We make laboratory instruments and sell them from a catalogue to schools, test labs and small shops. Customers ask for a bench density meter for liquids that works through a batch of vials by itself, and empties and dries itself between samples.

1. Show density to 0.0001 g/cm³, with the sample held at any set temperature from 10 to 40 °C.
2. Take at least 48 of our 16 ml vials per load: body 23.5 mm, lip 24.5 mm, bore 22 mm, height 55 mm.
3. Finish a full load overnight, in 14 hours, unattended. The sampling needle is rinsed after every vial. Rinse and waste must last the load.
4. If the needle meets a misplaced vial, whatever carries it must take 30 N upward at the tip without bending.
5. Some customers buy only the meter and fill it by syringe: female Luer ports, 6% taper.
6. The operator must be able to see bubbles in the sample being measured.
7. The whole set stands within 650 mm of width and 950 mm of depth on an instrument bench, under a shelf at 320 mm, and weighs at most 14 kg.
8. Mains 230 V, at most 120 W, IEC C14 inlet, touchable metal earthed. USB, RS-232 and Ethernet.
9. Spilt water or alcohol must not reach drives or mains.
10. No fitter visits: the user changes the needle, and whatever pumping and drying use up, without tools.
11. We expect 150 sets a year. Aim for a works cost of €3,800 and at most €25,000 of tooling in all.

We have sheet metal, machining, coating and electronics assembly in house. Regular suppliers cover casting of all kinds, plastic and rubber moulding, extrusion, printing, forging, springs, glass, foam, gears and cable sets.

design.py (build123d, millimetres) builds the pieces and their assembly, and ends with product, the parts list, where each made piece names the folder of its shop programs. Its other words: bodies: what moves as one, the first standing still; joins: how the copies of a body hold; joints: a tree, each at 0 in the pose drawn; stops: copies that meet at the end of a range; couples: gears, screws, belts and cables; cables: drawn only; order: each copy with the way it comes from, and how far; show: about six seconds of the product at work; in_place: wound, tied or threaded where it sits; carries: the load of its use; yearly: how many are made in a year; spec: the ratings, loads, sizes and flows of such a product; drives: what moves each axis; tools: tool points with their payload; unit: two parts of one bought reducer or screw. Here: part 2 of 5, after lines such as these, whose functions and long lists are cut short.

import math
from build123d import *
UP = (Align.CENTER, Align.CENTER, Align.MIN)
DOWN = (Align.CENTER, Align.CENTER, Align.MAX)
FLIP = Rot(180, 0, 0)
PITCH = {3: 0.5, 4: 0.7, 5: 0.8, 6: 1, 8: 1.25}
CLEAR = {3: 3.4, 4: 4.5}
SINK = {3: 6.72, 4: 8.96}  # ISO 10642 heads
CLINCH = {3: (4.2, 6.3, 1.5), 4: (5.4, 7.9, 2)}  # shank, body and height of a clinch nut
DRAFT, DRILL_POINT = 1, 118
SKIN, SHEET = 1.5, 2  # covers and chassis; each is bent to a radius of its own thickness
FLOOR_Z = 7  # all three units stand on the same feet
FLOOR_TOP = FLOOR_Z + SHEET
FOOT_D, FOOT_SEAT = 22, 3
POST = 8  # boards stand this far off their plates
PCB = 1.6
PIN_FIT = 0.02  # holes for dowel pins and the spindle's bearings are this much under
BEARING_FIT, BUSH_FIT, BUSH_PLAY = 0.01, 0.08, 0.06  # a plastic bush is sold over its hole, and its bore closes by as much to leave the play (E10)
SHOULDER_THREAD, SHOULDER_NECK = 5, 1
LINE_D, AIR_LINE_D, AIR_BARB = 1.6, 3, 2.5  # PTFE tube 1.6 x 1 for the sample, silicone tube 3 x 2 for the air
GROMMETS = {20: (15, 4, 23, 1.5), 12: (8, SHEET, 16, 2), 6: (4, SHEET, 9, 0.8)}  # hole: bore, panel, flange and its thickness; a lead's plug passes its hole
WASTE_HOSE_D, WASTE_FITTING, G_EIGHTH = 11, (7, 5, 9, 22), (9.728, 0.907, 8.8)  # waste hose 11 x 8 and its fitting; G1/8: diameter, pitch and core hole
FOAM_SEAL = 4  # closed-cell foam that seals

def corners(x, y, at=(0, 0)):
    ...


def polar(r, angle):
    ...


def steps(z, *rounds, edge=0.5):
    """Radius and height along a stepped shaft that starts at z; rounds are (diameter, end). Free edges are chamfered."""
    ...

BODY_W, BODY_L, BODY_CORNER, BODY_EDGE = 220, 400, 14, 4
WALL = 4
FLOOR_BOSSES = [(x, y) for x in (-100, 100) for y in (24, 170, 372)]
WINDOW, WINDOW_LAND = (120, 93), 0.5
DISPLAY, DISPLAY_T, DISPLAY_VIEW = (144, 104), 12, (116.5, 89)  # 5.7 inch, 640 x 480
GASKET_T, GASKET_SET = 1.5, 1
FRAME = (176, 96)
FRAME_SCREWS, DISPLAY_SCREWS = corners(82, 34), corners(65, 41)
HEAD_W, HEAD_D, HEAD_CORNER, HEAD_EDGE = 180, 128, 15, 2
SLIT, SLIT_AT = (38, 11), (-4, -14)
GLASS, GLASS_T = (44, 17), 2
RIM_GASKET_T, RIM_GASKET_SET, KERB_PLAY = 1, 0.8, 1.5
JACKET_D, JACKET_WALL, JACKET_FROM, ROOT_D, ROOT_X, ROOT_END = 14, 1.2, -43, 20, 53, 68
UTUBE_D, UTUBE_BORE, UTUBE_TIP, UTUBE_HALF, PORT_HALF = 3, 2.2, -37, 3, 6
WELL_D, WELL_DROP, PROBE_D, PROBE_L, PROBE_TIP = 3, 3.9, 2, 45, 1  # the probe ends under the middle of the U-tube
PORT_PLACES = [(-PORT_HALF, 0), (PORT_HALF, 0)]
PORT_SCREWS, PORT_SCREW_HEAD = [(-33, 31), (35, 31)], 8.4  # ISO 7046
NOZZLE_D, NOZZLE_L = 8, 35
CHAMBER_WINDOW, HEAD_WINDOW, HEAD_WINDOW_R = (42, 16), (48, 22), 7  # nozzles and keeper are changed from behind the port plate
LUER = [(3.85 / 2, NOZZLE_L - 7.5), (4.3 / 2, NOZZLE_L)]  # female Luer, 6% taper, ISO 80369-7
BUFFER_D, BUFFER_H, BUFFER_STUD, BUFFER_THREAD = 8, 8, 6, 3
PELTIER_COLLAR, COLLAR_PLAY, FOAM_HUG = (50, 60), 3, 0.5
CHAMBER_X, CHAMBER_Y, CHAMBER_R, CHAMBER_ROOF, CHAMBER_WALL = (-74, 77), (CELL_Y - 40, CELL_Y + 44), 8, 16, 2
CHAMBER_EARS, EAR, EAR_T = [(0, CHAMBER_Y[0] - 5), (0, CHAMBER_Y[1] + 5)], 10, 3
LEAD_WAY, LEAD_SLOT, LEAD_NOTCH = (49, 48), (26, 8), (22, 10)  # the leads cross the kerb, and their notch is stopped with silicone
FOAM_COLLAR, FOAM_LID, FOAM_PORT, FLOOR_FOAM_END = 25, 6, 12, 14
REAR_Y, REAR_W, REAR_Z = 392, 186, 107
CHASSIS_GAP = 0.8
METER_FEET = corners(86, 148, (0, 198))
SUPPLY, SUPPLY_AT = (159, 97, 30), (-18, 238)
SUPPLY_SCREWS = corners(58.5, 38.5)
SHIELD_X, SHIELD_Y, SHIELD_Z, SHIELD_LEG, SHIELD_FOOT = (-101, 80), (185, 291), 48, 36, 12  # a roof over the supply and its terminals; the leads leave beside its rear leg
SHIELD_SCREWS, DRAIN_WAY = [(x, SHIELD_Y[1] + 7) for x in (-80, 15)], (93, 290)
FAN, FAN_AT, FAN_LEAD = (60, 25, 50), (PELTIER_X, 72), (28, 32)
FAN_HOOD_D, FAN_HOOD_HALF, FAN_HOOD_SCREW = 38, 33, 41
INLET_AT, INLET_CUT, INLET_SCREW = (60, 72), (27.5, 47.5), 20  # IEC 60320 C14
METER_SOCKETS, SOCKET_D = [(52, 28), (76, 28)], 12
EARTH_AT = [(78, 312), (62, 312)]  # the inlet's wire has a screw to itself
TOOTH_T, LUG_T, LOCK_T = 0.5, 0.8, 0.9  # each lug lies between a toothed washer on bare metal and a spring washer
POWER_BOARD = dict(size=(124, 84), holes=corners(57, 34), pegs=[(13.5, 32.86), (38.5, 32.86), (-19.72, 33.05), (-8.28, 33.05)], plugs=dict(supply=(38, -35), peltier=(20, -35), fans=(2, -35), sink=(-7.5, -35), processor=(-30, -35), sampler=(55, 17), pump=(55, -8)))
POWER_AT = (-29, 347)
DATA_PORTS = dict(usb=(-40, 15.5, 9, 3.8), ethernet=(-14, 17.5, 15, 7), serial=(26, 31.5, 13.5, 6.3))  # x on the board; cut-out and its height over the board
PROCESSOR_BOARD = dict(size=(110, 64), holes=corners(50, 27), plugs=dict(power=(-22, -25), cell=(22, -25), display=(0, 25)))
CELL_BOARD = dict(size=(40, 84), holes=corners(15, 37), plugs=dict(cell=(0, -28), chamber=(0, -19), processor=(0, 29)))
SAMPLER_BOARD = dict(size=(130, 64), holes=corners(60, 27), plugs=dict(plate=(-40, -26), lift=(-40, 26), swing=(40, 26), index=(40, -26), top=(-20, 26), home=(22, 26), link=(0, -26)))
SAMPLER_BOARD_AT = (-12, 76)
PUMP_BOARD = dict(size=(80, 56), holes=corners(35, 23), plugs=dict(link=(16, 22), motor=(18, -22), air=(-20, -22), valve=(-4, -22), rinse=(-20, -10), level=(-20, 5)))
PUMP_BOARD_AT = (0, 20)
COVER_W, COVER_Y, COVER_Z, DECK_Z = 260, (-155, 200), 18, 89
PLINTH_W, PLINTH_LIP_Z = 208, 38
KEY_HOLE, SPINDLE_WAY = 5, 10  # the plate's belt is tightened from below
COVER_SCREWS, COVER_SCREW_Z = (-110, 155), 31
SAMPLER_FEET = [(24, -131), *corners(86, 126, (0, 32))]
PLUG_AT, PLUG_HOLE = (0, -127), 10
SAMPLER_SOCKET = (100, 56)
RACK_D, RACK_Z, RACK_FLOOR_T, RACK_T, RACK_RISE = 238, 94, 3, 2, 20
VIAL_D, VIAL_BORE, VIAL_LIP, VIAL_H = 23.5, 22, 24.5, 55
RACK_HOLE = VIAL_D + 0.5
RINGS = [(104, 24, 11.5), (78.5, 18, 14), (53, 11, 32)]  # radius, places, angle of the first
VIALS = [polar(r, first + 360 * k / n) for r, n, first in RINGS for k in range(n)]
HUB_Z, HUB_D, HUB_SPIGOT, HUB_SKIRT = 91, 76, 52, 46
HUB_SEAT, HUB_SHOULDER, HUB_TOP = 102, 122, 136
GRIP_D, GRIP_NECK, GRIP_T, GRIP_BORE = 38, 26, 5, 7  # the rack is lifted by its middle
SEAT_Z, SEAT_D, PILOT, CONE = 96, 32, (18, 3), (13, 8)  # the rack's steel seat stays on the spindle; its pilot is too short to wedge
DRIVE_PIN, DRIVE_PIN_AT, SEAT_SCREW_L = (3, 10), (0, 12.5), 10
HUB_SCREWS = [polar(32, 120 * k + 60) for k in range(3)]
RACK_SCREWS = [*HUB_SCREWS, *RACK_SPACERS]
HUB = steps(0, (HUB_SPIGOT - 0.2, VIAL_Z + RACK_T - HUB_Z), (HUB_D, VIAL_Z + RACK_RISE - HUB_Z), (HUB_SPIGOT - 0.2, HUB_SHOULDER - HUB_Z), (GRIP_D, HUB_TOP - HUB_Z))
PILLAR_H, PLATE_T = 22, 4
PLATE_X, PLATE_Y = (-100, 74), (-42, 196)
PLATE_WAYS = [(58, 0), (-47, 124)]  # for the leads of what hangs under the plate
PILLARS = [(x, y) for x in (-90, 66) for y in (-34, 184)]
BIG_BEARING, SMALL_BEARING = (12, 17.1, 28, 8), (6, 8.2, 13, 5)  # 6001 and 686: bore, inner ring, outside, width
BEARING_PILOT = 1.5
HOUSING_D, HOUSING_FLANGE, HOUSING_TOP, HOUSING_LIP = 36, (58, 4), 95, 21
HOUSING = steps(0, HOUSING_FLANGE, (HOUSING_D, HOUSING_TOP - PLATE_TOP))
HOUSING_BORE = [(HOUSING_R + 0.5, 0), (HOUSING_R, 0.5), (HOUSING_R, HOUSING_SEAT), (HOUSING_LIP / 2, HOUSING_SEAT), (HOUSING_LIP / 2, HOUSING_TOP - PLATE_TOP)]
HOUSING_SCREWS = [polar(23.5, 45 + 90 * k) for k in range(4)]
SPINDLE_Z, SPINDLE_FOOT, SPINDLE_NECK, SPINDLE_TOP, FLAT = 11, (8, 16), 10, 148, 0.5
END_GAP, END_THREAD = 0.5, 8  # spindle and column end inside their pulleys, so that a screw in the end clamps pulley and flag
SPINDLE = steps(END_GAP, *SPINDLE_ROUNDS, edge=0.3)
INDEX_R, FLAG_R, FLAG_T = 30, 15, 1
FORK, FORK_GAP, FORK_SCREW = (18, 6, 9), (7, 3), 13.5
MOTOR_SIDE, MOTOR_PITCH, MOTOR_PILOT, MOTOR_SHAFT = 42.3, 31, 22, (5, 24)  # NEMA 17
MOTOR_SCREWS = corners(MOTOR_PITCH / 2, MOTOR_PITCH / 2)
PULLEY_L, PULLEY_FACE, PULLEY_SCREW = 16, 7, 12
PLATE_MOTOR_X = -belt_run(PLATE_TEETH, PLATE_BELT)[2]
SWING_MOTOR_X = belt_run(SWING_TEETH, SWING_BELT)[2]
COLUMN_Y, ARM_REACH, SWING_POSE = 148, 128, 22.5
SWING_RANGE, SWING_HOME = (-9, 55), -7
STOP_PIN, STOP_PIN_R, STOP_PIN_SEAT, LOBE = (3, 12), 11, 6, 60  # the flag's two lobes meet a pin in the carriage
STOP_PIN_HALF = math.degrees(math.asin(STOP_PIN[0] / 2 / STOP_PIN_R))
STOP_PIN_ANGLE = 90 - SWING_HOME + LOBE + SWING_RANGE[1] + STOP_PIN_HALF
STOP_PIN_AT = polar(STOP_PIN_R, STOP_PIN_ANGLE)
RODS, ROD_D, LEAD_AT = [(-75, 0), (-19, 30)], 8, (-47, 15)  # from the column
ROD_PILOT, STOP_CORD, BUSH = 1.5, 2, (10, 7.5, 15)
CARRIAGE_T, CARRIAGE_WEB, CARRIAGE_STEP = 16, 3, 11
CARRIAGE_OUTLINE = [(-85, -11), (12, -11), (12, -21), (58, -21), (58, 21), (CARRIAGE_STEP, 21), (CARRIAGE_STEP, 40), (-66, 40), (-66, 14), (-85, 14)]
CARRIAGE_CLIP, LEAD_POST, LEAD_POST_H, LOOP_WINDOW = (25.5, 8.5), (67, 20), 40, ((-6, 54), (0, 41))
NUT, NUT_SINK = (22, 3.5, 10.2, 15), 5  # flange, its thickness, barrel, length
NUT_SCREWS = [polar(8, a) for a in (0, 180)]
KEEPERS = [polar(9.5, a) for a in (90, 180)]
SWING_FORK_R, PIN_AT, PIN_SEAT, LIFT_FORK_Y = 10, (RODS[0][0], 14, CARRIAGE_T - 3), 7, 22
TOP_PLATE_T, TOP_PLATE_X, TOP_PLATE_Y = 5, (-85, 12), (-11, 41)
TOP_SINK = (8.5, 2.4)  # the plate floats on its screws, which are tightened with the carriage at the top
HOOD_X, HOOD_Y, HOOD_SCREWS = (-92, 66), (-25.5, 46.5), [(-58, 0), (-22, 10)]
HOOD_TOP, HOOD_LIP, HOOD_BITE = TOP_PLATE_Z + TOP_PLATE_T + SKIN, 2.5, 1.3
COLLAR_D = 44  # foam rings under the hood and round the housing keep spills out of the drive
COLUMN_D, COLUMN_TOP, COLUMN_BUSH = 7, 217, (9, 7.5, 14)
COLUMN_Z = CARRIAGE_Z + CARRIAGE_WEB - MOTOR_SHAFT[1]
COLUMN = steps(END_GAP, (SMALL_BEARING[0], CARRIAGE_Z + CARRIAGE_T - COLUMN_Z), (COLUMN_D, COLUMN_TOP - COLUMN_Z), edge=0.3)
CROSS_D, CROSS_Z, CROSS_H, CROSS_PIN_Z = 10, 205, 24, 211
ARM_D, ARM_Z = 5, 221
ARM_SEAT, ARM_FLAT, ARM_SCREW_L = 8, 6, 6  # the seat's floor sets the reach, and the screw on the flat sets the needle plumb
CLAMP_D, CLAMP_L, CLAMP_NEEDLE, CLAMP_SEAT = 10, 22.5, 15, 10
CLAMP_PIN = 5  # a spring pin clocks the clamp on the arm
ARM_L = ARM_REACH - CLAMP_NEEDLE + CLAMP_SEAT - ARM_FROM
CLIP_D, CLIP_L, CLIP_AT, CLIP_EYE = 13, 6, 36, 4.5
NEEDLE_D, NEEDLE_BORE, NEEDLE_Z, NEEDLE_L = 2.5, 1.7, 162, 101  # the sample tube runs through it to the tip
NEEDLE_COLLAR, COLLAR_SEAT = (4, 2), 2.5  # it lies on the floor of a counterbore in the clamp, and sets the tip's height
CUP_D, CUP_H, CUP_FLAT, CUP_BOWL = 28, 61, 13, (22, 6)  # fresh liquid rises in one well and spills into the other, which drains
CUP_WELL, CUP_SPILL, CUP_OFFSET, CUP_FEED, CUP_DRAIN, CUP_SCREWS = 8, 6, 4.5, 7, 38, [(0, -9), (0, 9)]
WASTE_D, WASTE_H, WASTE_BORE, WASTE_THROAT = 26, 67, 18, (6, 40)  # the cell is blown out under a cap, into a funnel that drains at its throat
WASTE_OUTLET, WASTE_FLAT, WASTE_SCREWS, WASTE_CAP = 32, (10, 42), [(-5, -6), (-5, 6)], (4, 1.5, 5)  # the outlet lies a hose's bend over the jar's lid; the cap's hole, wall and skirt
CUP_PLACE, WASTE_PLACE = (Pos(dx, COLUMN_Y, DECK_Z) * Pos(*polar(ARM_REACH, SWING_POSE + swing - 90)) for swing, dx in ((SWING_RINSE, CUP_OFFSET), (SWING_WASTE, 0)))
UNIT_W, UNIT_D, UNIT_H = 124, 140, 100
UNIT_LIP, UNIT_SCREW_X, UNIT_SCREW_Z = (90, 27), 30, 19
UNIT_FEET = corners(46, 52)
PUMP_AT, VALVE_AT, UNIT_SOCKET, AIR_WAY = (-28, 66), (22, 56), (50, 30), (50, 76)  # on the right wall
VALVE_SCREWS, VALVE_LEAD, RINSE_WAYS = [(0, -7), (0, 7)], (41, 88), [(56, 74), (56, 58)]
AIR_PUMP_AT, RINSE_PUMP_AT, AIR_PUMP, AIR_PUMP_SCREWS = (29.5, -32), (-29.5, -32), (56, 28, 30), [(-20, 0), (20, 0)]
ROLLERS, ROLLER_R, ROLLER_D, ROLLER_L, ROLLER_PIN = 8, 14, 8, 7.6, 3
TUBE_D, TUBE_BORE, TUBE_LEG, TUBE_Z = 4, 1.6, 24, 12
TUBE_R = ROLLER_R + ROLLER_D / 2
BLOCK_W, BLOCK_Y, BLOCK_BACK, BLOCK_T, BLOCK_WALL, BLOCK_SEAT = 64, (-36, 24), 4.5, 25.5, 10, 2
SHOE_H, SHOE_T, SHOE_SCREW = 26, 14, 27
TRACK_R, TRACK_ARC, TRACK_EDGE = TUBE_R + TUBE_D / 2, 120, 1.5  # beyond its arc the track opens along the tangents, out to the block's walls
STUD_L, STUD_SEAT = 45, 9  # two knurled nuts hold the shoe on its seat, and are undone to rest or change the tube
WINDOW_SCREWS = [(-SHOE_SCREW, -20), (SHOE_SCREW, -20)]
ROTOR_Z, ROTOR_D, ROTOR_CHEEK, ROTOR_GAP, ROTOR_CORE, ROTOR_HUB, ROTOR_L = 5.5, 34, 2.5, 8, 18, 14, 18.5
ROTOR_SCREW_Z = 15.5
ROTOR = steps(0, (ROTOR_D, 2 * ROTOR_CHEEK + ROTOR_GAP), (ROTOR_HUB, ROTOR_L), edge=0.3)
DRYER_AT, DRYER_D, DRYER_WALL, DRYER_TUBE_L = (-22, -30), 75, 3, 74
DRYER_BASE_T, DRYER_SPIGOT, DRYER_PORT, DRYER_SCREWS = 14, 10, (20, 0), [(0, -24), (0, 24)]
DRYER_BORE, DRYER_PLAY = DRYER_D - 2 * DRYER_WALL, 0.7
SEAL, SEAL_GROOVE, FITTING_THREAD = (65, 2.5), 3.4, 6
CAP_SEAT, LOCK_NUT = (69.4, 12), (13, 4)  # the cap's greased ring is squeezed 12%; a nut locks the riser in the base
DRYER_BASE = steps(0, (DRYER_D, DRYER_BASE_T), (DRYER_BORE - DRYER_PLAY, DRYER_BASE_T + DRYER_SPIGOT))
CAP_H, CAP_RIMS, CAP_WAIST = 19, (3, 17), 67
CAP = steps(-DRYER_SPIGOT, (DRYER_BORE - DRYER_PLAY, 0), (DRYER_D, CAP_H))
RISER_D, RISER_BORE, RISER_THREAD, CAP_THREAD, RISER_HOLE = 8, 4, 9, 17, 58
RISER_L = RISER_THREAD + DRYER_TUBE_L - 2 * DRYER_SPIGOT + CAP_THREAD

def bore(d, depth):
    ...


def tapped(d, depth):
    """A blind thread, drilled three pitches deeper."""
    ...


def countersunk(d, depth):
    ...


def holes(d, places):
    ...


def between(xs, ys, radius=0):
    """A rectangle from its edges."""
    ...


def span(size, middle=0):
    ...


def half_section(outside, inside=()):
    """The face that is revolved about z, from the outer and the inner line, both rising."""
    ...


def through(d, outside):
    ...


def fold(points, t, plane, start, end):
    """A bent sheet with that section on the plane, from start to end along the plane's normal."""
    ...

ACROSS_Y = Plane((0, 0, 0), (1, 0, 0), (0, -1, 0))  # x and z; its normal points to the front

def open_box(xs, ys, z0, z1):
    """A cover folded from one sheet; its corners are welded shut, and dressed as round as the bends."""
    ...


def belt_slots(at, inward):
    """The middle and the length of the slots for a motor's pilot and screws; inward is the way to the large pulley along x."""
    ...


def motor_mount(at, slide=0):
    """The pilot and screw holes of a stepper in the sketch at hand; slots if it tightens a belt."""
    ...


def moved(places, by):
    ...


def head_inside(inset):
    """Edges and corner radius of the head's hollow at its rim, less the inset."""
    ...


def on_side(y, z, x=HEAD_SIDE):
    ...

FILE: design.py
def make_collar_foam():
    with BuildPart() as foam:
        with BuildSketch():
            add(between(*head_inside(KERB_PLAY)))
            add(between((CHAMBER_X[0], HEAD_W), CHAMBER_Y, CHAMBER_R), mode=Mode.SUBTRACT)
            add(between((CHAMBER_X[1] - 10, HEAD_W), span(HEAD_D)), mode=Mode.SUBTRACT)
            add(between((LEAD_WAY[0] - LEAD_SLOT[0] / 2, HEAD_W), (0, HEAD_D)), mode=Mode.SUBTRACT)
            with Locations(*CHAMBER_EARS):
                Rectangle(EAR + 1, EAR + 1, mode=Mode.SUBTRACT)
        extrude(amount=FOAM_COLLAR)
    return foam.part


def make_port_foam():
    """A plug, pushed into the head's window until it bears on the chamber."""
    with BuildPart() as foam:
        with BuildSketch():
            RectangleRounded(HEAD_WINDOW[0] + 2 * FOAM_HUG, HEAD_WINDOW[1] + 2 * FOAM_HUG, HEAD_WINDOW_R + FOAM_HUG)
            holes(NOZZLE_D - FOAM_HUG, PORT_PLACES)
        extrude(amount=FOAM_PORT)
    return foam.part


def make_lid_foam():
    with BuildPart() as foam:
        with BuildSketch():
            add(between(CHAMBER_X, (-34, 48), 10))
            with Locations((SLIT_AT[0], 0)):
                Rectangle(GLASS[0] + 1, GLASS[1] + 1, mode=Mode.SUBTRACT)
        extrude(amount=FOAM_LID)
    return foam.part


def make_display_gasket():
    with BuildPart() as gasket:
        with BuildSketch():
            RectangleRounded(*DISPLAY, 2)
            RectangleRounded(WINDOW[0] + 1, WINDOW[1] + 1, 2, mode=Mode.SUBTRACT)
        extrude(amount=-GASKET_T)
    return gasket.part


def make_display_frame():
    with BuildPart() as frame:
        with BuildSketch():
            RectangleRounded(*FRAME, 4)
            with Locations((0, -38)):
                SlotOverall(40, 8, mode=Mode.SUBTRACT)  # for the display's flat cable
            RectangleRounded(76, 36, 6, mode=Mode.SUBTRACT)
            holes(CLEAR[3], [*FRAME_SCREWS, *DISPLAY_SCREWS])
            holes(CLINCH[3][0], PROCESSOR_BOARD["holes"])
        extrude(amount=-SHEET)
    return frame.part


FAN_SCREWS = corners(FAN[2] / 2, FAN[2] / 2, FAN_AT)
REAR_NUTS = [(FAN_AT[0] + side * FAN_HOOD_SCREW, FAN_AT[1]) for side in (-1, 1)] + [(INLET_AT[0] + side * INLET_SCREW, INLET_AT[1]) for side in (-1, 1)]


def make_meter_chassis():
    edge, bend = WALL + CHASSIS_GAP, REAR_Y - 2 * SHEET
    with BuildPart() as chassis:
        with BuildSketch(Plane.XY.offset(FLOOR_Z)) as floor:
            add(between(span(BODY_W - 2 * edge), (edge, bend - SHEET)))
            fillet(floor.vertices().group_by(Axis.Y)[0], BODY_CORNER - edge)
            fillet(floor.vertices().group_by(Axis.Y)[-1], 4)
        extrude(amount=SHEET)
        add(fold([(bend - 20, FLOOR_Z + SHEET / 2), (REAR_Y - SHEET / 2, FLOOR_Z + SHEET / 2), (REAR_Y - SHEET / 2, REAR_Z)], SHEET, Plane.YZ, *span(REAR_W)))
        with BuildSketch(Plane.XY.offset(FLOOR_Z)):
            with Locations((0, 125)):
                with GridLocations(10, 1, 15, 1):
                    SlotOverall(70, 4, rotation=90)  # cooling air comes in here
            for d, places in ((CLEAR[4], FLOOR_BOSSES), (CLEAR[3], moved(SUPPLY_SCREWS, SUPPLY_AT)), (CLINCH[4][0], [*METER_FEET, *EARTH_AT]), (CLINCH[3][0], [*moved(POWER_BOARD["holes"], POWER_AT), *SHIELD_SCREWS]), (12, [DRAIN_WAY])):
                with Locations(*places):
                    Circle(d / 2)
        extrude(amount=SHEET, mode=Mode.SUBTRACT)
        with BuildSketch(ACROSS_Y.offset(-REAR_Y)):
            with Locations(INLET_AT):
                RectangleRounded(*INLET_CUT, 1)
            for x, w, h, rise in DATA_PORTS.values():
                with Locations((POWER_AT[0] + x, FLOOR_TOP + POST + PCB + rise)):
                    RectangleRounded(w, h, 1)
            for d, places in ((FAN[0] - 4, [FAN_AT]), (5.2, FAN_SCREWS), (12, [FAN_LEAD]), (CLINCH[3][0], REAR_NUTS), (SOCKET_D + 0.2, METER_SOCKETS)):
                with Locations(*places):
                    Circle(d / 2)
        extrude(amount=SHEET, mode=Mode.SUBTRACT)
    return chassis.part


def make_supply_shield():
    h, (y0, y1) = SKIN / 2, SHIELD_Y
    roof = [(y0, FLOOR_TOP), (y0, SHIELD_Z - h), (y1, SHIELD_Z - h)]
    with BuildPart() as shield:
        add(fold([*roof, (y1, FLOOR_TOP + h), (y1 + SHIELD_FOOT, FLOOR_TOP + h)], SKIN, Plane.YZ, SHIELD_X[0], SHIELD_LEG))
        add(fold([*roof[:2], (y1 - 3 * h, SHIELD_Z - h)], SKIN, Plane.YZ, SHIELD_LEG, SHIELD_X[1]))
        with BuildSketch(ACROSS_Y.offset(-y0 + SKIN)):
            with Locations(((SHIELD_X[0] + SHIELD_LEG) / 2, (FLOOR_TOP + SHIELD_Z) / 2)):
                with GridLocations(10, 1, 12, 1):
                    SlotOverall(20, 4, rotation=90)
        extrude(amount=y0 - y1 - 2 * SKIN, mode=Mode.SUBTRACT)
        with Locations(*[(x, y, FLOOR_TOP + SKIN) for x, y in SHIELD_SCREWS]):
            bore(CLEAR[3], SKIN)
    return shield.part


def make_fan_hood():
    h, half = SKIN / 2, FAN_HOOD_HALF
    with BuildPart() as hood:
        add(fold([(-FAN_HOOD_SCREW - 6, h), (-half, h), (-half, FAN_HOOD_D - h), (half, FAN_HOOD_D - h), (half, h), (FAN_HOOD_SCREW + 6, h)], SKIN, ACROSS_Y, *span(FAN[0] + 2)))
        with BuildSketch(Plane.XY.offset(FAN_HOOD_D)):
            with GridLocations(1, 7, 1, 7):
                SlotOverall(48, 4)
        extrude(amount=-SKIN, mode=Mode.SUBTRACT)
        with Locations(*[(side * FAN_HOOD_SCREW, 0, SKIN) for side in (-1, 1)]):
            bore(CLEAR[3], SKIN)
    return hood.part


def bare_board(board):
    with BuildPart() as pcb:
        with BuildSketch():
            Rectangle(*board["size"])
            holes(3.2, board["holes"] + board.get("pegs", []))
        extrude(amount=PCB)
    return pcb.part


def make_power_board():
    return bare_board(POWER_BOARD)


def make_processor_board():
    return bare_board(PROCESSOR_BOARD)


def make_cell_board():
    return bare_board(CELL_BOARD)


def make_sampler_board():
    return bare_board(SAMPLER_BOARD)


def make_pump_board():
    return bare_board(PUMP_BOARD)


# ================================================================ sampler
def make_sampler_cover():
    with BuildPart() as cover:
        open_box(span(COVER_W), COVER_Y, COVER_Z, DECK_Z)
        with BuildSketch(Plane.XY.offset(DECK_Z)):
            add(between((HOOD_X[0] + 2.5, HOOD_X[1] - 2.5), (COLUMN_Y + HOOD_Y[0] + SKIN, COLUMN_Y + HOOD_Y[1] - 3), 3))
            for d, at in ((HOUSING_D + 1, (0, 0)), (PLUG_HOLE, PLUG_AT)):
                with Locations(at):
                    Circle(d / 2)
        extrude(amount=-SKIN, mode=Mode.SUBTRACT)
        with Locations(*[CUP_PLACE * Pos(*screw) for screw in CUP_SCREWS], *[WASTE_PLACE * Pos(*screw) for screw in WASTE_SCREWS]):
            bore(CLEAR[3], SKIN)
        with Locations(*[on_side(y, COVER_SCREW_Z, COVER_W / 2) for y in COVER_SCREWS]):
            bore(CLEAR[4], COVER_W)
        with Locations(Pos(SAMPLER_SOCKET[0], COVER_Y[1], SAMPLER_SOCKET[1]) * Rot(-90, 0, 0)):
            bore(SOCKET_D + 0.2, SKIN)
    return cover.part


def make_plinth():
    h, r = SHEET / 2, 2 * SHEET
    y0, y1, lip = COVER_Y[0] + SKIN + 0.5, COVER_Y[1] - SKIN - 0.5, COVER_W / 2 - SKIN - h
    side = [(PLINTH_W / 2 - h, FLOOR_Z + h), (PLINTH_W / 2 - h, COVER_Z + 3 * h), (lip, COVER_Z + 3 * h), (lip, PLINTH_LIP_Z)]
    with BuildPart() as plinth:
        add(fold([(-x, z) for x, z in side[::-1]] + side, SHEET, ACROSS_Y, r + h - y1, -y0 - r - h))
        add(fold([(y0 + h, COVER_Z + 6), (y0 + h, FLOOR_Z + h), (y1 - h, FLOOR_Z + h), (y1 - h, COVER_Z + 6)], SHEET, Plane.YZ, *span(PLINTH_W - 2 * (r + h))))
        with BuildSketch(Plane.XY.offset(FLOOR_Z)):
            for d, places in ((CLEAR[4], PILLARS), (CLINCH[4][0], SAMPLER_FEET), (KEY_HOLE, moved(MOTOR_SCREWS, (PLATE_MOTOR_X, 0))), (SPINDLE_WAY, [(0, 0)])):
                with Locations(*places):
                    Circle(d / 2)
        extrude(amount=SHEET, mode=Mode.SUBTRACT)
        with Locations(*[on_side(y, COVER_SCREW_Z, COVER_W / 2) for y in COVER_SCREWS]):
            bore(CLINCH[4][0], COVER_W)
    return plinth.part


def make_lift_hood():
    with BuildPart() as hood:
        open_box(HOOD_X, HOOD_Y, DECK_Z + FOAM_SEAL - HOOD_BITE - HOOD_TOP, 0)
        with Locations(*HOOD_SCREWS):
            bore(CLEAR[3], SKIN)
        bore(CROSS_D + 0.5, SKIN)  # the hood lifts off over the cross head, which stretches the wiper
    return hood.part


def make_hood_gasket():
    with BuildPart() as gasket:
        with BuildSketch():
            for lip, mode in ((HOOD_LIP, Mode.ADD), (-HOOD_LIP, Mode.SUBTRACT)):
                add(between((HOOD_X[0] - lip, HOOD_X[1] + lip), (HOOD_Y[0] - lip, HOOD_Y[1] + lip), 3 + lip), mode=mode)
        extrude(amount=FOAM_SEAL)
    return gasket.part


def make_deck_collar():
    with BuildPart() as collar:
        with BuildSketch():
            Circle(COLLAR_D / 2)
            Circle(HOUSING_D / 2 - 0.5, mode=Mode.SUBTRACT)
        extrude(amount=FOAM_SEAL)
    return collar.part


def make_rack_floor():
    with BuildPart() as floor:
        with BuildSketch():
            Circle(RACK_D / 2)
            Circle(HUB_SPIGOT / 2, mode=Mode.SUBTRACT)
            holes(CLEAR[3], RACK_SCREWS)
        extrude(amount=RACK_FLOOR_T)
    return floor.part


def make_rack_disc():
    with BuildPart() as disc:
        with BuildSketch():
            Circle(RACK_D / 2)
            Circle(HUB_SPIGOT / 2, mode=Mode.SUBTRACT)
            holes(CLEAR[3], RACK_SCREWS)
            holes(RACK_HOLE, VIALS)
        extrude(amount=RACK_T)
    return disc.part


HUB_INSIDE = [(HUB_SKIRT / 2, HUB_Z), (HUB_SKIRT / 2, HUB_SEAT), (PILOT[0] / 2 + 0.5, HUB_SEAT), (PILOT[0] / 2, HUB_SEAT + 0.5), (PILOT[0] / 2, HUB_TOP - GRIP_T), (GRIP_BORE / 2, HUB_TOP - GRIP_T), (GRIP_BORE / 2, HUB_TOP)]
HUB_BORE = [(r, z - HUB_Z) for r, z in HUB_INSIDE]
SEAT_T = HUB_SEAT - SEAT_Z
RACK_SEAT = [*steps(0, (SEAT_D, SEAT_T)), (PILOT[0] / 2 - 0.05, SEAT_T), (PILOT[0] / 2 - 0.05, SEAT_T + PILOT[1]), *steps(0, (CONE[0], SEAT_T + PILOT[1] + CONE[1]))[2:]]


def make_rack_hub():
    with BuildPart() as hub:
        revolve(half_section(HUB, HUB_BORE), Axis.Z)
        with BuildSketch(Plane.XY.offset(HUB_SHOULDER - HUB_Z)):
            Circle(GRIP_D)
            Circle(GRIP_NECK / 2, mode=Mode.SUBTRACT)
        extrude(amount=HUB_TOP - GRIP_T - HUB_SHOULDER, mode=Mode.SUBTRACT)
        with Locations(Pos(*DRIVE_PIN_AT, HUB_SEAT - HUB_Z) * FLIP):
            bore(DRIVE_PIN[0] + 0.1, DRIVE_PIN[1] - SEAT_T + 1)
        with Locations(*[(x, y, HUB_TOP - HUB_Z) for x, y in HUB_SCREWS]):
            bore(3, HUB_TOP - HUB_Z)
    return hub.part


def make_rack_seat():
    with BuildPart() as seat:
        revolve(half_section(RACK_SEAT, through(SPINDLE_NECK, RACK_SEAT)), Axis.Z)
        with Locations((*DRIVE_PIN_AT, SEAT_T)):
            bore(DRIVE_PIN[0] - PIN_FIT, SEAT_T)
        with Locations(on_side(0, SEAT_T / 2, SEAT_D / 2)):
            bore(3, SEAT_D / 2)
    return seat.part


def flat(d, length, z=0):
    """The flat for a set screw, on +x."""
    extrude(Pos(0, 0, z) * between((d / 2 - FLAT, d), span(d)), amount=length, mode=Mode.SUBTRACT)


def make_spindle():
    with BuildPart() as spindle:
        revolve(half_section(SPINDLE), Axis.Z)
        flat(*SPINDLE_FOOT)
        flat(SPINDLE_NECK, SEAT_T - 1, SEAT_Z - SPINDLE_Z + 0.5)
        with Locations(Pos(0, 0, END_GAP) * FLIP):
            tapped(4, END_THREAD)
    return spindle.part


def make_spindle_housing():
    with BuildPart() as housing:
        revolve(half_section(HOUSING, HOUSING_BORE), Axis.Z)
        with Locations(*[(x, y, HOUSING_FLANGE[1]) for x, y in HOUSING_SCREWS]):
            bore(CLEAR[4], HOUSING_FLANGE[1])
    return housing.part


def d_hole(d):
    with BuildSketch(mode=Mode.PRIVATE) as hole:
        Circle(d / 2 + 0.05)
        add(between((d / 2 - FLAT + 0.05, d), span(d)), mode=Mode.SUBTRACT)
    return hole.sketch


def make_index_disc():
    with BuildPart() as disc:
        with BuildSketch():
            Circle(INDEX_R)
            with PolarLocations(INDEX_R, RINGS[0][1]):
                Rectangle(8, 1.5, mode=Mode.SUBTRACT)
            with Locations((INDEX_R, 0)):
                Rectangle(8, 4, mode=Mode.SUBTRACT)  # the wide slot is home
            add(d_hole(SPINDLE_FOOT[0]), mode=Mode.SUBTRACT)
        extrude(amount=FLAG_T)
    return disc.part


def make_swing_flag():
    """One edge of the first lobe gives home; the gap between the lobes is the swing's travel plus the pin's width."""
    home, stop = 90 - SWING_POSE - SWING_HOME, STOP_PIN_ANGLE + STOP_PIN_HALF - SWING_POSE - SWING_RANGE[0]
    with BuildPart() as flag:
        with BuildSketch():
            for start in (home, stop):
                Polygon((0, 0), polar(2 * FLAG_R, start), polar(2 * FLAG_R, start + LOBE), align=None)
            Circle(FLAG_R, mode=Mode.INTERSECT)
            Circle(8)
            add(d_hole(SMALL_BEARING[0]), mode=Mode.SUBTRACT)
        extrude(amount=FLAG_T)
    return flag.part


INDEX_FORK_R = INDEX_R - 5.5
PLATE_RODS = moved(RODS, (0, COLUMN_Y))
LIFT_MOTOR_AT = (LEAD_AT[0], COLUMN_Y + LEAD_AT[1])


def make_drive_plate():
    with BuildPart() as plate:
        with BuildSketch():
            add(between(PLATE_X, PLATE_Y, 6))
            holes(HOUSING_LIP + 1, [(0, 0)])
            motor_mount(*belt_slots((PLATE_MOTOR_X, 0), 1))
            motor_mount(LIFT_MOTOR_AT)
            holes(CLEAR[4], [*PILLARS, *PLATE_RODS, *moved([LEAD_POST], (0, COLUMN_Y))])
            holes(4, HOUSING_SCREWS)
            holes(20, PLATE_WAYS)
            holes(3, [(INDEX_FORK_R + FORK_SCREW, 0)])
            holes(CLINCH[3][0], moved(SAMPLER_BOARD["holes"], SAMPLER_BOARD_AT))
            holes(48, [(0, COLUMN_Y)])  # the swing's belt, fork and leads sink through the plate
            add(between((0, LOOP_WINDOW[0][1]), (COLUMN_Y - 20, COLUMN_Y + 20), 10), mode=Mode.SUBTRACT)
            add(Pos(0, COLUMN_Y) * between(*LOOP_WINDOW, 3), mode=Mode.SUBTRACT)
        extrude(amount=PLATE_T)
        with Locations((0, 0, PLATE_T)):
            bore(BIG_BEARING[2], BEARING_PILOT)
            with Locations(*PLATE_RODS):
                bore(ROD_D + 0.05, ROD_PILOT)
    return plate.part


TOP_PLATE_THREADS = [*HOOD_SCREWS, (PIN_AT[0], LIFT_FORK_Y + FORK_SCREW)]

def make_top_plate():
    with BuildPart() as plate:
        with BuildSketch():
            add(between(TOP_PLATE_X, TOP_PLATE_Y, 5))
            holes(COLUMN_BUSH[0], [(0, 0)])
            holes(3, TOP_PLATE_THREADS)
        extrude(amount=TOP_PLATE_T)
        with Locations(*[(x, y, TOP_PLATE_T) for x, y in RODS]):
            bore(CLEAR[4], TOP_PLATE_T)
            bore(*TOP_SINK)
    return plate.part


def make_carriage():
    with BuildPart() as carriage:
        with BuildSketch() as plan:
            Polygon(*CARRIAGE_OUTLINE, align=None)
            fillet(plan.vertices(), 4.5)
            motor_mount(*belt_slots((SWING_MOTOR_X, 0), -1))
            holes(BUSH[0], RODS)
            holes(NUT[2] + 0.2, [LEAD_AT])
            holes(CLEAR[3], moved(NUT_SCREWS, LEAD_AT))
            holes(10.5, [(0, 0)])
            holes(4, KEEPERS)
            holes(3, [(0, SWING_FORK_R + FORK_SCREW)])
        extrude(amount=CARRIAGE_T)
        extrude(Pos(0, 0, CARRIAGE_WEB) * between((CARRIAGE_STEP, 70), span(100)), amount=CARRIAGE_T, mode=Mode.SUBTRACT)
        with Locations((0, 0, CARRIAGE_T)):
            bore(SMALL_BEARING[2] - BEARING_FIT, 2 * SMALL_BEARING[3])
        with Locations(Pos(*LEAD_AT) * FLIP):
            bore(NUT[0] + 1, NUT_SINK)
        with Locations(Pos(*PIN_AT) * Rot(-90, 0, 0)):
            bore(2 - PIN_FIT, PIN_SEAT)
        with Locations(Pos(*STOP_PIN_AT) * FLIP):
            bore(STOP_PIN[0] - PIN_FIT, STOP_PIN_SEAT)
        with Locations(on_side(*CARRIAGE_CLIP, CARRIAGE_STEP)):
            tapped(4, 6.5)
    return carriage.part


COLUMN_FLAT = PULLEY_L + FLAG_T


def make_column():
    with BuildPart() as column:
        revolve(half_section(COLUMN), Axis.Z)
        flat(SMALL_BEARING[0], COLUMN_FLAT)
        with Locations(on_side(0, CROSS_PIN_Z - COLUMN_Z, COLUMN_D)):
            bore(2, 2 * COLUMN_D)
        with Locations(Pos(0, 0, END_GAP) * FLIP):
            tapped(3, END_THREAD)
    return column.part


CROSS = steps(0, (CROSS_D, CROSS_H))


def make_cross_head():
    with BuildPart() as head:
        revolve(half_section(CROSS), Axis.Z)
        with Locations(FLIP):
            bore(COLUMN_D + 0.03, COLUMN_TOP - CROSS_Z)
        with Locations(on_side(0, CROSS_PIN_Z - CROSS_Z, CROSS_D)):
            bore(2, 2 * CROSS_D)
        with Locations(Pos(0, -CROSS_D / 2, ARM_Z - CROSS_Z) * Rot(90, 0, 0)):
            bore(ARM_D + 0.05, ARM_SEAT)
        with Locations((0, 0, CROSS_H)):
            bore(4, CROSS_Z + CROSS_H - ARM_Z)
    return head.part


ARM = steps(0, (ARM_D, ARM_L))
ARM_PIN = ARM_L - CLAMP_SEAT + CLAMP_PIN
CLAMP = steps(0, (CLAMP_D, CLAMP_L), edge=1)
CLIP = steps(0, (CLIP_D, CLIP_L))
CUP = steps(0, (CUP_D, CUP_H))


def make_arm():
    """Hardened; its flat and the hole for the clamp's pin are cut in one set-up."""
    with BuildPart() as arm:
        revolve(half_section(ARM), Axis.Z)
        flat(ARM_D, ARM_FLAT)
        with Locations(on_side(0, ARM_PIN, ARM_D)):
            bore(2, 2 * ARM_D)
    return arm.part


def make_needle_clamp():
    with BuildPart() as clamp:
        revolve(half_section(CLAMP, through(3, CLAMP)), Axis.Z)
        with Locations(FLIP):
            bore(ARM_D - 0.05, CLAMP_SEAT)
        with Locations(Pos(0, CLAMP_D / 2, CLAMP_NEEDLE) * Rot(-90, 0, 0)):
            bore(NEEDLE_D + 0.05, CLAMP_D)
            bore(NEEDLE_COLLAR[0] + 0.2, COLLAR_SEAT)
        with Locations(Pos(0, CLAMP_D / 2, CLAMP_PIN) * Rot(-90, 0, 0)):
            bore(2, CLAMP_D)
    return clamp.part


def make_tube_clip():
    with BuildPart() as clip:
        revolve(half_section(CLIP, through(ARM_D - 0.05, CLIP)), Axis.Z)
        with Locations((CLIP_EYE, 0, CLIP_L)):
            bore(2.1, CLIP_L)
    return clip.part


def make_needle():
    with BuildPart() as needle:
        with BuildSketch():
            Circle(NEEDLE_D / 2)
            Circle(NEEDLE_BORE / 2, mode=Mode.SUBTRACT)
        extrude(amount=NEEDLE_L)
    return needle.part


CUP_WELLS = (-CUP_OFFSET, CUP_FEED, CUP_WELL), (CUP_OFFSET, CUP_DRAIN, CUP_SPILL)


def make_rinse_cup():
    with BuildPart() as cup:
        revolve(half_section(CUP), Axis.Z)
        split(bisect_by=Plane.YZ.offset(CUP_FLAT), keep=Keep.BOTTOM)
        with Locations((0, 0, CUP_H)):
            bore(*CUP_BOWL)
        for x, z, d in CUP_WELLS:
            with Locations((x, 0, CUP_H)):
                bore(d, CUP_H - z + 3)
            with Locations(on_side(0, z, CUP_FLAT)):
                bore(5, FITTING_THREAD + 2)
                bore(5 - PITCH[5], CUP_FLAT - x)
        with Locations(*[Pos(x, y, 0) * FLIP for x, y in CUP_SCREWS]):
            tapped(3, 8)
    return cup.part


WASTE = steps(0, (WASTE_D, WASTE_H))
FUNNEL = [(WASTE_THROAT[0] / 2, WASTE_THROAT[1]), (WASTE_BORE / 2, WASTE_THROAT[1] + (WASTE_BORE - WASTE_THROAT[0]) / 2 / math.tan(math.radians(DRILL_POINT / 2))), (WASTE_BORE / 2, WASTE_H)]
WASTE_THREAD = WASTE_FITTING[0] + 2


def make_waste_cup():
    with BuildPart() as cup:
        revolve(half_section(WASTE, [(0, 0), (0, WASTE_OUTLET), (WASTE_THROAT[0] / 2, WASTE_OUTLET), *FUNNEL]), Axis.Z)
        extrude(between((WASTE_FLAT[0], WASTE_D), span(WASTE_D)), amount=WASTE_FLAT[1], mode=Mode.SUBTRACT)
        with Locations(on_side(0, WASTE_OUTLET, WASTE_FLAT[0])):
            bore(G_EIGHTH[0], WASTE_THREAD)
            bore(G_EIGHTH[2], WASTE_THREAD + 2)
        with Locations(*[Pos(x, y, 0) * FLIP for x, y in WASTE_SCREWS]):
            tapped(3, 8)
    return cup.part


# ================================================================ pump and drying unit
UNIT_INNER = UNIT_D - 2 * SKIN
SMALL_PUMP_SCREWS = [*moved(AIR_PUMP_SCREWS, AIR_PUMP_AT), *moved(AIR_PUMP_SCREWS, RINSE_PUMP_AT)]


def make_pump_case():
    h, x, y = SHEET / 2, (UNIT_W - SHEET) / 2, (UNIT_INNER - SHEET) / 2
    with BuildPart() as case:
        add(fold([(-x, UNIT_H - SKIN), (-x, FLOOR_Z + h), (x, FLOOR_Z + h), (x, UNIT_H - SKIN)], SHEET, ACROSS_Y, *span(UNIT_INNER)))
        fillet(case.edges().filter_by(Axis.X).group_by(Axis.Z)[-1], 3)
        with Locations(*[(0, side * UNIT_INNER / 2, FLOOR_Z) for side in (-1, 1)]):
            Box(UNIT_LIP[0] + 2 * SHEET, 6 * SHEET, SHEET, align=UP, mode=Mode.SUBTRACT)  # reliefs beside the lips
        add(fold([(-y, UNIT_LIP[1]), (-y, FLOOR_Z + h), (y, FLOOR_Z + h), (y, UNIT_LIP[1])], SHEET, Plane.YZ, *span(UNIT_LIP[0])))
        with BuildSketch(Plane.XY.offset(FLOOR_Z)):
            for d, places in ((CLINCH[4][0], UNIT_FEET), (CLINCH[3][0], moved(PUMP_BOARD["holes"], PUMP_BOARD_AT)), (CLEAR[3], SMALL_PUMP_SCREWS)):
                with Locations(*places):
                    Circle(d / 2)
        extrude(amount=SHEET, mode=Mode.SUBTRACT)
        with BuildSketch(Plane.YZ.offset(UNIT_W / 2)):
            for d, places in ((MOTOR_PILOT + 0.2, [PUMP_AT]), (CLEAR[3], [*moved(MOTOR_SCREWS, PUMP_AT), *moved(VALVE_SCREWS, VALVE_AT)]), (SOCKET_D + 0.2, [UNIT_SOCKET]), (6, [AIR_WAY]), (12, [VALVE_LEAD])):
                with Locations(*places):
                    Circle(d / 2)
        extrude(amount=-SHEET, mode=Mode.SUBTRACT)
        with BuildSketch(Plane.YZ.offset(-UNIT_W / 2)):
            with Locations((0, 60)):
                with GridLocations(10, 1, 9, 1):
                    SlotOverall(44, 4, rotation=90)
            with Locations(*RINSE_WAYS):
                Circle(3)
        extrude(amount=SHEET, mode=Mode.SUBTRACT)
        with Locations(*[Pos(side * UNIT_SCREW_X, -UNIT_D / 2, UNIT_SCREW_Z) * Rot(90, 0, 0) for side in (-1, 1)]):
            bore(CLINCH[4][0], UNIT_D)
    return case.part


def make_pump_cover():
    y, z = (UNIT_D - SKIN) / 2, UNIT_H - SKIN / 2
    with BuildPart() as cover:
        add(fold([(-y, FLOOR_Z + 1), (-y, z), (y, z), (y, FLOOR_Z + 1)], SKIN, Plane.YZ, *span(UNIT_W)))
        with Locations((*DRYER_AT, UNIT_H)):
            with Locations((0, 0), DRYER_PORT):
                bore(10, SKIN)
            with Locations(*DRYER_SCREWS):
                bore(CLEAR[4], SKIN)
        with Locations(*[Pos(side * UNIT_SCREW_X, -UNIT_D / 2, UNIT_SCREW_Z) * Rot(90, 0, 0) for side in (-1, 1)]):
            bore(CLEAR[4], UNIT_D)
    return cover.part


BLOCK_LEDGE = BLOCK_Y[0] + 8


def make_pump_block():
    with BuildPart() as block:
        extrude(between(span(BLOCK_W), BLOCK_Y, 4), amount=BLOCK_T)
        extrude(Pos(0, 0, BLOCK_BACK) * between(span(2 * BLOCK_W), (BLOCK_SEAT, BLOCK_W)), amount=BLOCK_T, mode=Mode.SUBTRACT)
        extrude(Pos(0, 0, BLOCK_BACK) * between(span(BLOCK_W - 2 * BLOCK_WALL), (BLOCK_LEDGE, BLOCK_W), 4.5), amount=BLOCK_T, mode=Mode.SUBTRACT)
        with Locations((0, 0, BLOCK_BACK)):
            bore(8, BLOCK_BACK)
            with Locations(*MOTOR_SCREWS):
                countersunk(3, BLOCK_BACK)
        with Locations(*[(x, y, BLOCK_T) for x, y in WINDOW_SCREWS]):
            tapped(3, 8)
        with Locations(*[Pos(side * SHOE_SCREW, BLOCK_SEAT, TUBE_Z) * Rot(-90, 0, 0) for side in (-1, 1)]):
            tapped(4, STUD_SEAT + 1.5)
        with Locations(*[Pos(side * TUBE_R, BLOCK_Y[0], TUBE_Z) * Rot(90, 0, 0) for side in (-1, 1)]):
            bore(5, BLOCK_LEDGE - BLOCK_Y[0] + 4)
    return block.part


TRACK_APEX = TRACK_R / math.cos(math.radians(TRACK_ARC / 2))
TRACK_MOUTH = (TRACK_APEX - BLOCK_SEAT) / math.tan(math.radians(TRACK_ARC / 2))
SHOE_TOP = BLOCK_SEAT + SHOE_H


def make_pump_shoe():
    with BuildPart() as shoe:
        with BuildSketch() as plan:
            add(between(span(BLOCK_W), (BLOCK_SEAT, SHOE_TOP)))
            fillet(plan.vertices().group_by(Axis.Y)[-1], 1.5)
            with BuildSketch(mode=Mode.SUBTRACT) as track:
                Polygon((-TRACK_MOUTH, BLOCK_SEAT), (TRACK_MOUTH, BLOCK_SEAT), (0, TRACK_APEX), align=None)
                fillet(track.vertices().sort_by(Axis.Y)[-1], TRACK_R)
            fillet(plan.vertices().group_by(Axis.Y)[0].sort_by(Axis.X)[1:3], TRACK_EDGE)
        extrude(amount=SHOE_T)
        with Locations(*[Pos(side * SHOE_SCREW, SHOE_TOP, SHOE_T / 2) * Rot(-90, 0, 0) for side in (-1, 1)]):
            bore(CLEAR[4], SHOE_H)
    return shoe.part


def make_pump_rotor():
    with BuildPart() as rotor:
        revolve(half_section(ROTOR, through(MOTOR_SHAFT[0] + 0.02, ROTOR)), Axis.Z)
        with BuildSketch(Plane.XY.offset(ROTOR_CHEEK)):
            Circle(ROTOR_D)
            Circle(ROTOR_CORE / 2, mode=Mode.SUBTRACT)
        extrude(amount=ROTOR_GAP, mode=Mode.SUBTRACT)
        with Locations((0, 0, ROTOR_L)):
            with PolarLocations(ROLLER_R, ROLLERS):
                bore(ROLLER_PIN - PIN_FIT, ROTOR_L)
        with Locations(on_side(0, ROTOR_SCREW_Z, ROTOR_HUB / 2)):
            bore(3, ROTOR_HUB / 2)
    return rotor.part


ROLLER = steps(0, (ROLLER_D, ROLLER_L), edge=0.3)


def make_roller():
    with BuildPart() as roller:
        revolve(half_section(ROLLER, through(ROLLER_PIN + 0.08, ROLLER)), Axis.Z)
    return roller.part


def make_pump_window():
    with BuildPart() as window:
        with BuildSketch():
            add(between(span(BLOCK_W), BLOCK_Y, 4))
            holes(CLEAR[3], WINDOW_SCREWS)
        extrude(amount=RACK_T)
    return window.part


def seal_groove(z):
    with BuildSketch(Plane.XY.offset(z)) as ring:
        Circle(DRYER_D / 2)
        Circle(SEAL[0] / 2, mode=Mode.SUBTRACT)
    return ring.sketch


def make_dryer_base():
    top = DRYER_BASE_T + DRYER_SPIGOT
    with BuildPart() as base:
        revolve(half_section(DRYER_BASE, through(5 - PITCH[5], DRYER_BASE)), Axis.Z)
        extrude(seal_groove(top - DRYER_SPIGOT / 2), amount=SEAL_GROOVE / 2, both=True, mode=Mode.SUBTRACT)
        with Locations((0, 0, top)):
            tapped(RISER_D, RISER_THREAD + 1)
            with Locations(DRYER_PORT):
                bore(5 - PITCH[5], top)
        with Locations(FLIP, Pos(*DRYER_PORT) * FLIP):
            bore(5, FITTING_THREAD + 2)
        with Locations(*[Pos(x, y, 0) * FLIP for x, y in DRYER_SCREWS]):
            tapped(4, 10)
    return base.part


DRYER_INSIDE = [(DRYER_BORE / 2 + 1, 0), (DRYER_BORE / 2, 1), *[(r, DRYER_TUBE_L - CAP_SEAT[1]) for r in (DRYER_BORE / 2, CAP_SEAT[0] / 2)], (CAP_SEAT[0] / 2, DRYER_TUBE_L - 1), (CAP_SEAT[0] / 2 + 1, DRYER_TUBE_L)]


def make_dryer_tube():
    """The chamfers lead the seals in; its lower end is glued to the base."""
    with BuildPart() as tube:
        revolve(half_section([(DRYER_D / 2, 0), (DRYER_D / 2, DRYER_TUBE_L)], DRYER_INSIDE), Axis.Z)
    return tube.part


def make_dryer_cap():
    with BuildPart() as cap:
        revolve(half_section(CAP), Axis.Z)
        with BuildSketch(Plane.XZ):
            with BuildLine():
                waist = ThreePointArc((DRYER_D / 2, CAP_RIMS[0]), (CAP_WAIST / 2, sum(CAP_RIMS) / 2), (DRYER_D / 2, CAP_RIMS[1]))
                Polyline(waist @ 1, waist @ 1 + (1, 0), waist @ 0 + (1, 0), waist @ 0)
            make_face()
        revolve(axis=Axis.Z, mode=Mode.SUBTRACT)
        extrude(seal_groove(-DRYER_SPIGOT / 2), amount=SEAL_GROOVE / 2, both=True, mode=Mode.SUBTRACT)
        with Locations(Pos(0, 0, -DRYER_SPIGOT) * FLIP):
            tapped(RISER_D, CAP_THREAD + 2)
    return cap.part


RISER = steps(0, (RISER_D, RISER_L), edge=0.8)


def make_riser():
    """It ties the cap to the base, and takes the dried air down."""
    with BuildPart() as riser:
        revolve(half_section(RISER, through(RISER_BORE, RISER)), Axis.Z)
        with Locations(on_side(0, RISER_HOLE, RISER_D)):
            bore(3, 2 * RISER_D)
    return riser.part


# ================================================================ bought parts
def screw(d, length, head, socket):
    """Shank and head from the head's outline, with a hexagon socket."""
    tip = 0.12 * d
    with BuildPart() as part:
        revolve(half_section([(d / 2 - tip, -length), (d / 2, tip - length), *head]), Axis.Z)
        with BuildSketch(Plane.XY.offset(head[-1][1])):
            RegularPolygon(socket / 2, 6, major_radius=False)
        extrude(amount=-0.35 * d, mode=Mode.SUBTRACT)
    return part.part


def make_cap_screw(d, length):
    r = {3: 2.75, 4: 3.5}[d]
    return screw(d, length, [(d / 2, 0), (r, 0), (r, 0.9 * d), (r - 0.25, d)], d - 0.5 * (d - 2))


def make_button_screw(d, length):
    return screw(d, length, [(d / 2, 0), (0.95 * d, 0), (0.95 * d, 0.08 * d), (0.86 * d, 0.22 * d), (0.65 * d, 0.42 * d), (0.4 * d, 0.55 * d)], d / 2 + 0.5)


def make_sunk_screw(d, length):
    return screw(d, length, [(d / 2, (d - SINK[d]) / 2), (SINK[d] / 2, 0)], d / 2 + 0.5)


def make_port_screw(length):
    """Countersunk, with a cross recess."""
    r = PORT_SCREW_HEAD / 2
    with BuildPart() as part:
        revolve(half_section([(1.5, -length), (2, 0.5 - length), (2, 2 - r), (r, 0)]), Axis.Z)
        for plane in (Plane.XZ, Plane.YZ):
            with BuildSketch(plane):
                Polygon((-0.7, -2.4), (0.7, -2.4), (2.3, 0), (-2.3, 0), align=None)
            extrude(amount=0.45, both=True, mode=Mode.SUBTRACT)
    return part.part


def make_set_screw(d, length):
    return screw(d, length, [(d / 2, 0)], d / 2)


def make_tapping_screw(d, length):
    return screw(d, length, [(d / 2, 0), (0.95 * d, 0), (0.95 * d, 0.45 * d), (0.62 * d, 0.8 * d)], 0.6 * d)


def make_shoulder_screw(length):
    return screw(3, length + SHOULDER_THREAD, [(1.5, -length - SHOULDER_NECK), (1.1, -length - SHOULDER_NECK), (1.1, -length), (2, -length), (2, 0), (3.5, 0), (3.5, 3)], 2)


def make_round(*rounds, z=0, hole=0, edge=0.0):
    """A plain turned shape from (diameter, end) pairs."""
    outside = steps(z, *rounds, edge=edge)
    outside = [p for k, p in enumerate(outside) if k == 0 or p != outside[k - 1]]
    with BuildPart() as part:
        revolve(half_section(outside, through(hole, outside) if hole else ()), Axis.Z)
    return part.part


def make_slab(w, d, h):
    with BuildPart() as slab:
        Box(w, d, h, align=UP)
    return slab.part


def make_hexagon(flats, length, hole):
    with BuildPart() as part:
        with BuildSketch():
            RegularPolygon(flats / 2, 6, major_radius=False)
            Circle(hole / 2, mode=Mode.SUBTRACT)
        extrude(amount=length)
    return part.part


def make_clinch_nut(d):
    shank, body, height = CLINCH[d]
    return make_round((shank, 0), (body, height), z=-0.9, hole=d)


def make_o_ring(inside, cord):
    with BuildPart() as ring:
        Torus((inside + cord) / 2, cord / 2)
    return ring.part


def make_foot():
    with BuildPart() as foot:
        revolve(half_section([(FOOT_D / 2 - 3, -FLOOR_Z), (FOOT_D / 2 - 1, 2 - FLOOR_Z), (FOOT_D / 2, 0)], [(4.3, -FLOOR_Z), (4.3, -FOOT_SEAT), (2.2, -FOOT_SEAT), (2.2, 0)]), Axis.Z)
    return foot.part


def make_vial():
    lip = VIAL_H - 1.5
    with BuildPart() as vial:
        revolve(half_section([(VIAL_D / 2, 0), (VIAL_D / 2, lip), (VIAL_LIP / 2, lip), (VIAL_LIP / 2, VIAL_H)]), Axis.Z)
        with Locations((0, 0, VIAL_H)):
            bore(VIAL_BORE, VIAL_H - 1)
    return vial.part


def make_glass_cell():
    """The U-tube is fused into the root, whose end is ground flat, and the probe's well into the jacket's far end; helium carries the heat."""
    leg = [(ROOT_END, PORT_HALF), (ROOT_END - 3, PORT_HALF), (ROOT_X + 3, UTUBE_HALF), (UTUBE_TIP + UTUBE_HALF, UTUBE_HALF)]
    with BuildLine() as path:
        for side in (1, -1):
            FilletPolyline(*[(x, side * y) for x, y in leg], radius=10)
        ThreePointArc(leg[-1], (UTUBE_TIP, 0), (leg[-1][0], -UTUBE_HALF))
    with BuildPart() as cell:
        with Locations(on_side(0, 0, ROOT_END)):
            Cylinder(ROOT_D / 2, ROOT_END - ROOT_X, align=DOWN)
            Cylinder(JACKET_D / 2, ROOT_END - JACKET_FROM, align=DOWN)
        with Locations(on_side(0, 0, ROOT_X)):
            bore(JACKET_D - 2 * JACKET_WALL, ROOT_X - JACKET_FROM - JACKET_WALL)
        with Locations(Pos(JACKET_FROM, 0, -WELL_DROP) * Rot(0, -90, 0)):
            Cylinder(WELL_D / 2, PROBE_TIP + 1 - JACKET_FROM, align=DOWN)
            bore(PROBE_D + 0.1, PROBE_TIP - JACKET_FROM)
        for d, mode in ((UTUBE_D, Mode.ADD), (UTUBE_BORE, Mode.SUBTRACT)):
            with BuildSketch(Plane.YZ.offset(ROOT_END)):
                with Locations((PORT_HALF, 0)):
                    Circle(d / 2)
            sweep(path=path.wire(), mode=mode)
    return cell.part


LUER_IN, LUER_FLANGE = 6.5, 2.5


def make_luer_plug():
    """Male Luer, 6% taper, ISO 80369-7; z = 0 is the nozzle's mouth."""
    r = LUER[1][0] + 0.035  # pushed home
    outside = [(r - 0.03 * LUER_IN, -LUER_IN), (r + 0.015, 0.5), (3.5, 0.5), (3.5, LUER_FLANGE)]
    with BuildPart() as plug:
        revolve(half_section(outside, through(LINE_D, outside)), Axis.Z)
    return plug.part


def make_buffer():
    with BuildPart() as buffer:
        add(make_round((3, 0), (BUFFER_D, BUFFER_H), z=-BUFFER_STUD))
        with Locations((0, 0, BUFFER_H)):
            bore(3, BUFFER_THREAD)
    return buffer.part


def make_fan(side, depth, pitch, hole):
    duct, hub = side / 2 - 1.5, side / 4.5
    with BuildPart() as fan:
        with BuildSketch():
            RectangleRounded(side, side, side / 15)
            Circle(duct, mode=Mode.SUBTRACT)
            holes(hole, corners(pitch / 2, pitch / 2))
        extrude(amount=depth)
        Cylinder(hub, depth - 1, align=UP)
        Box(2 * duct + 1, 2, 1.5, align=UP)
        Box(2, 2 * duct + 1, 1.5, align=UP)
        with Locations(*[Rot(0, 0, 360 * k / 7) * Pos((hub + duct) / 2 - 1.5, 0, depth * 0.55) * Rot(40, 0, 0) for k in range(7)]):
            Box(duct - hub, depth * 0.55, 0.8)
    return fan.part


def make_display():
    with BuildPart() as display:
        Box(*DISPLAY, DISPLAY_T, align=DOWN)
        Box(*DISPLAY_VIEW, 1, align=DOWN, mode=Mode.SUBTRACT)
        with Locations(*[Pos(x, y, -DISPLAY_T) * FLIP for x, y in DISPLAY_SCREWS]):
            bore(3, 5)
    return display.part


SUPPLY_STEP, SUPPLY_TERMINALS = (17, 14), [(SUPPLY[0] / 2 - 8.5, 9.5 * k) for k in range(3, -4, -1)]


def make_supply():
    with BuildPart() as supply:
        Box(*SUPPLY, align=UP)
        extrude(Pos(0, 0, SUPPLY_STEP[1]) * between((SUPPLY[0] / 2 - SUPPLY_STEP[0], SUPPLY[0]), span(SUPPLY[1])), amount=SUPPLY[2], mode=Mode.SUBTRACT)
        with Locations(*[(x, y, SUPPLY_STEP[1]) for x, y in SUPPLY_TERMINALS]):
            Cylinder(3, 2, align=UP)
        with Locations((-8.5, 0, SUPPLY[2])):
            with GridLocations(10, 1, 12, 1):
                Box(4, 76, 1, align=DOWN, mode=Mode.SUBTRACT)
        with Locations(*[Pos(x, y, 0) * FLIP for x, y in SUPPLY_SCREWS]):
            bore(3, 4)
    return supply.part


INLET_DEPTH, INLET_T = 24, 3


def make_inlet():
    with BuildPart() as inlet:
        with BuildSketch():
            RectangleRounded(31, 51.5, 2)
            SlotOverall(50, 10)
        extrude(amount=INLET_T)
        extrude(between(span(INLET_CUT[0] - 0.4), span(INLET_CUT[1] - 0.4), 2), amount=-INLET_DEPTH)
        with Locations((0, 13.5, INLET_T)):
            Box(24, 16.5, 17, align=DOWN, mode=Mode.SUBTRACT)
            with Locations((-7, 2, -17), (7, 2, -17), (0, -2, -17)):
                Box(2, 4, 14, align=UP)
        with Locations((0, -14, INLET_T)):
            Box(19, 12, 3, align=UP)  # the rocker
        with Locations(*[(side * INLET_SCREW, 0, INLET_T) for side in (-1, 1)]):
            countersunk(3, INLET_T)
    return inlet.part


PLUG_END = 32


def make_plug():
    with BuildPart() as plug:
        add(make_round((15.5, 12), (12.5, PLUG_END), z=2.5, edge=0.5))
        with Locations(Pos(0, 0, 2.5) * FLIP):
            bore(SOCKET_D, 6.5)
    return plug.part


def make_ring_terminal():
    with BuildPart() as terminal:
        with BuildSketch():
            Circle(4)
            add(between(span(3.6), (0, 12)))
            Circle(2.15, mode=Mode.SUBTRACT)
        extrude(amount=LUG_T)
        with Locations(Pos(0, 6, 2) * Rot(-90, 0, 0)):
            Cylinder(1.9, 8, align=UP)
    return terminal.part


def make_grommet(hole):
    inside, panel, flange, lip = GROMMETS[hole]
    with BuildPart() as grommet:
        with Locations((0, 0, lip / 2), (0, 0, -panel - lip / 2)):
            Cylinder(flange / 2, lip)
        fillet(grommet.edges().filter_by(GeomType.CIRCLE), 0.4 * lip)
        Cylinder(hole / 2, panel, align=DOWN)
        with Locations((0, 0, lip)):
            bore(inside, panel + 2 * lip)
        fillet(grommet.edges().filter_by(GeomType.CIRCLE).filter_by(lambda e: abs(e.radius - inside / 2) < 0.01), 0.2 * lip)
    return grommet.part


def make_bearing_ring(inside, outside, width):
    with BuildPart() as ring:
        add(make_round((outside, width), hole=inside))
        chamfer(ring.edges().filter_by(GeomType.CIRCLE), 0.25)
    return ring.part


def make_deck_plug():
    r = PLUG_HOLE / 2
    with BuildPart() as plug:
        revolve(half_section([(r - 0.5, -5), (r + 0.3, -SKIN - 0.5), (r + 0.3, -SKIN), (r - 0.05, -SKIN), (r - 0.05, 0), (6.5, 0), (6.5, 1), (5, 1.8), (2.5, 2.2)]), Axis.Z)
        bore(PLUG_HOLE - 2, 5)
        with PolarLocations(0, 2, angular_range=180):
            Box(2 * PLUG_HOLE, 1, 5, align=DOWN, mode=Mode.SUBTRACT)
    return plug.part


def make_motor(length, shaft=MOTOR_SHAFT[0]):
    """The case of a NEMA 17 stepper; its leads leave at -y."""
    with BuildPart() as motor:
        Box(MOTOR_SIDE, MOTOR_SIDE, length, align=DOWN)
        chamfer(motor.edges().filter_by(Axis.Z), 4.5)
        with BuildSketch(Plane.XY.offset(-6)):
            Rectangle(2 * MOTOR_SIDE, 2 * MOTOR_SIDE)
            RectangleRounded(MOTOR_SIDE - 0.6, MOTOR_SIDE - 0.6, 11, mode=Mode.SUBTRACT)
        extrude(amount=13 - length, mode=Mode.SUBTRACT)  # the stack between the end caps
        Cylinder(MOTOR_PILOT / 2, 2, align=UP)
        with Locations((0, 0, 2)):
            bore(shaft + 0.1, length)
        with Locations(*MOTOR_SCREWS):
            bore(3, 4.5)
    return motor.part


def make_motor_shaft(length):
    d, out = MOTOR_SHAFT
    with BuildPart() as shaft:
        add(make_round((d, out), z=2.1 - length, edge=0.3))
        extrude(Pos(0, 0, out) * between((d / 2 - FLAT, d), span(d)), amount=-15, mode=Mode.SUBTRACT)
    return shaft.part


def make_lead_nut():
    with BuildPart() as nut:
        add(make_round((NUT[2], -NUT[1]), (NUT[0], 0), (NUT[2], NUT[3] - NUT[1] - 1.5), z=-NUT[1] - 1.5, hole=ROD_D + 0.1))
        with Locations(*NUT_SCREWS):
            bore(3, NUT[1])
    return nut.part
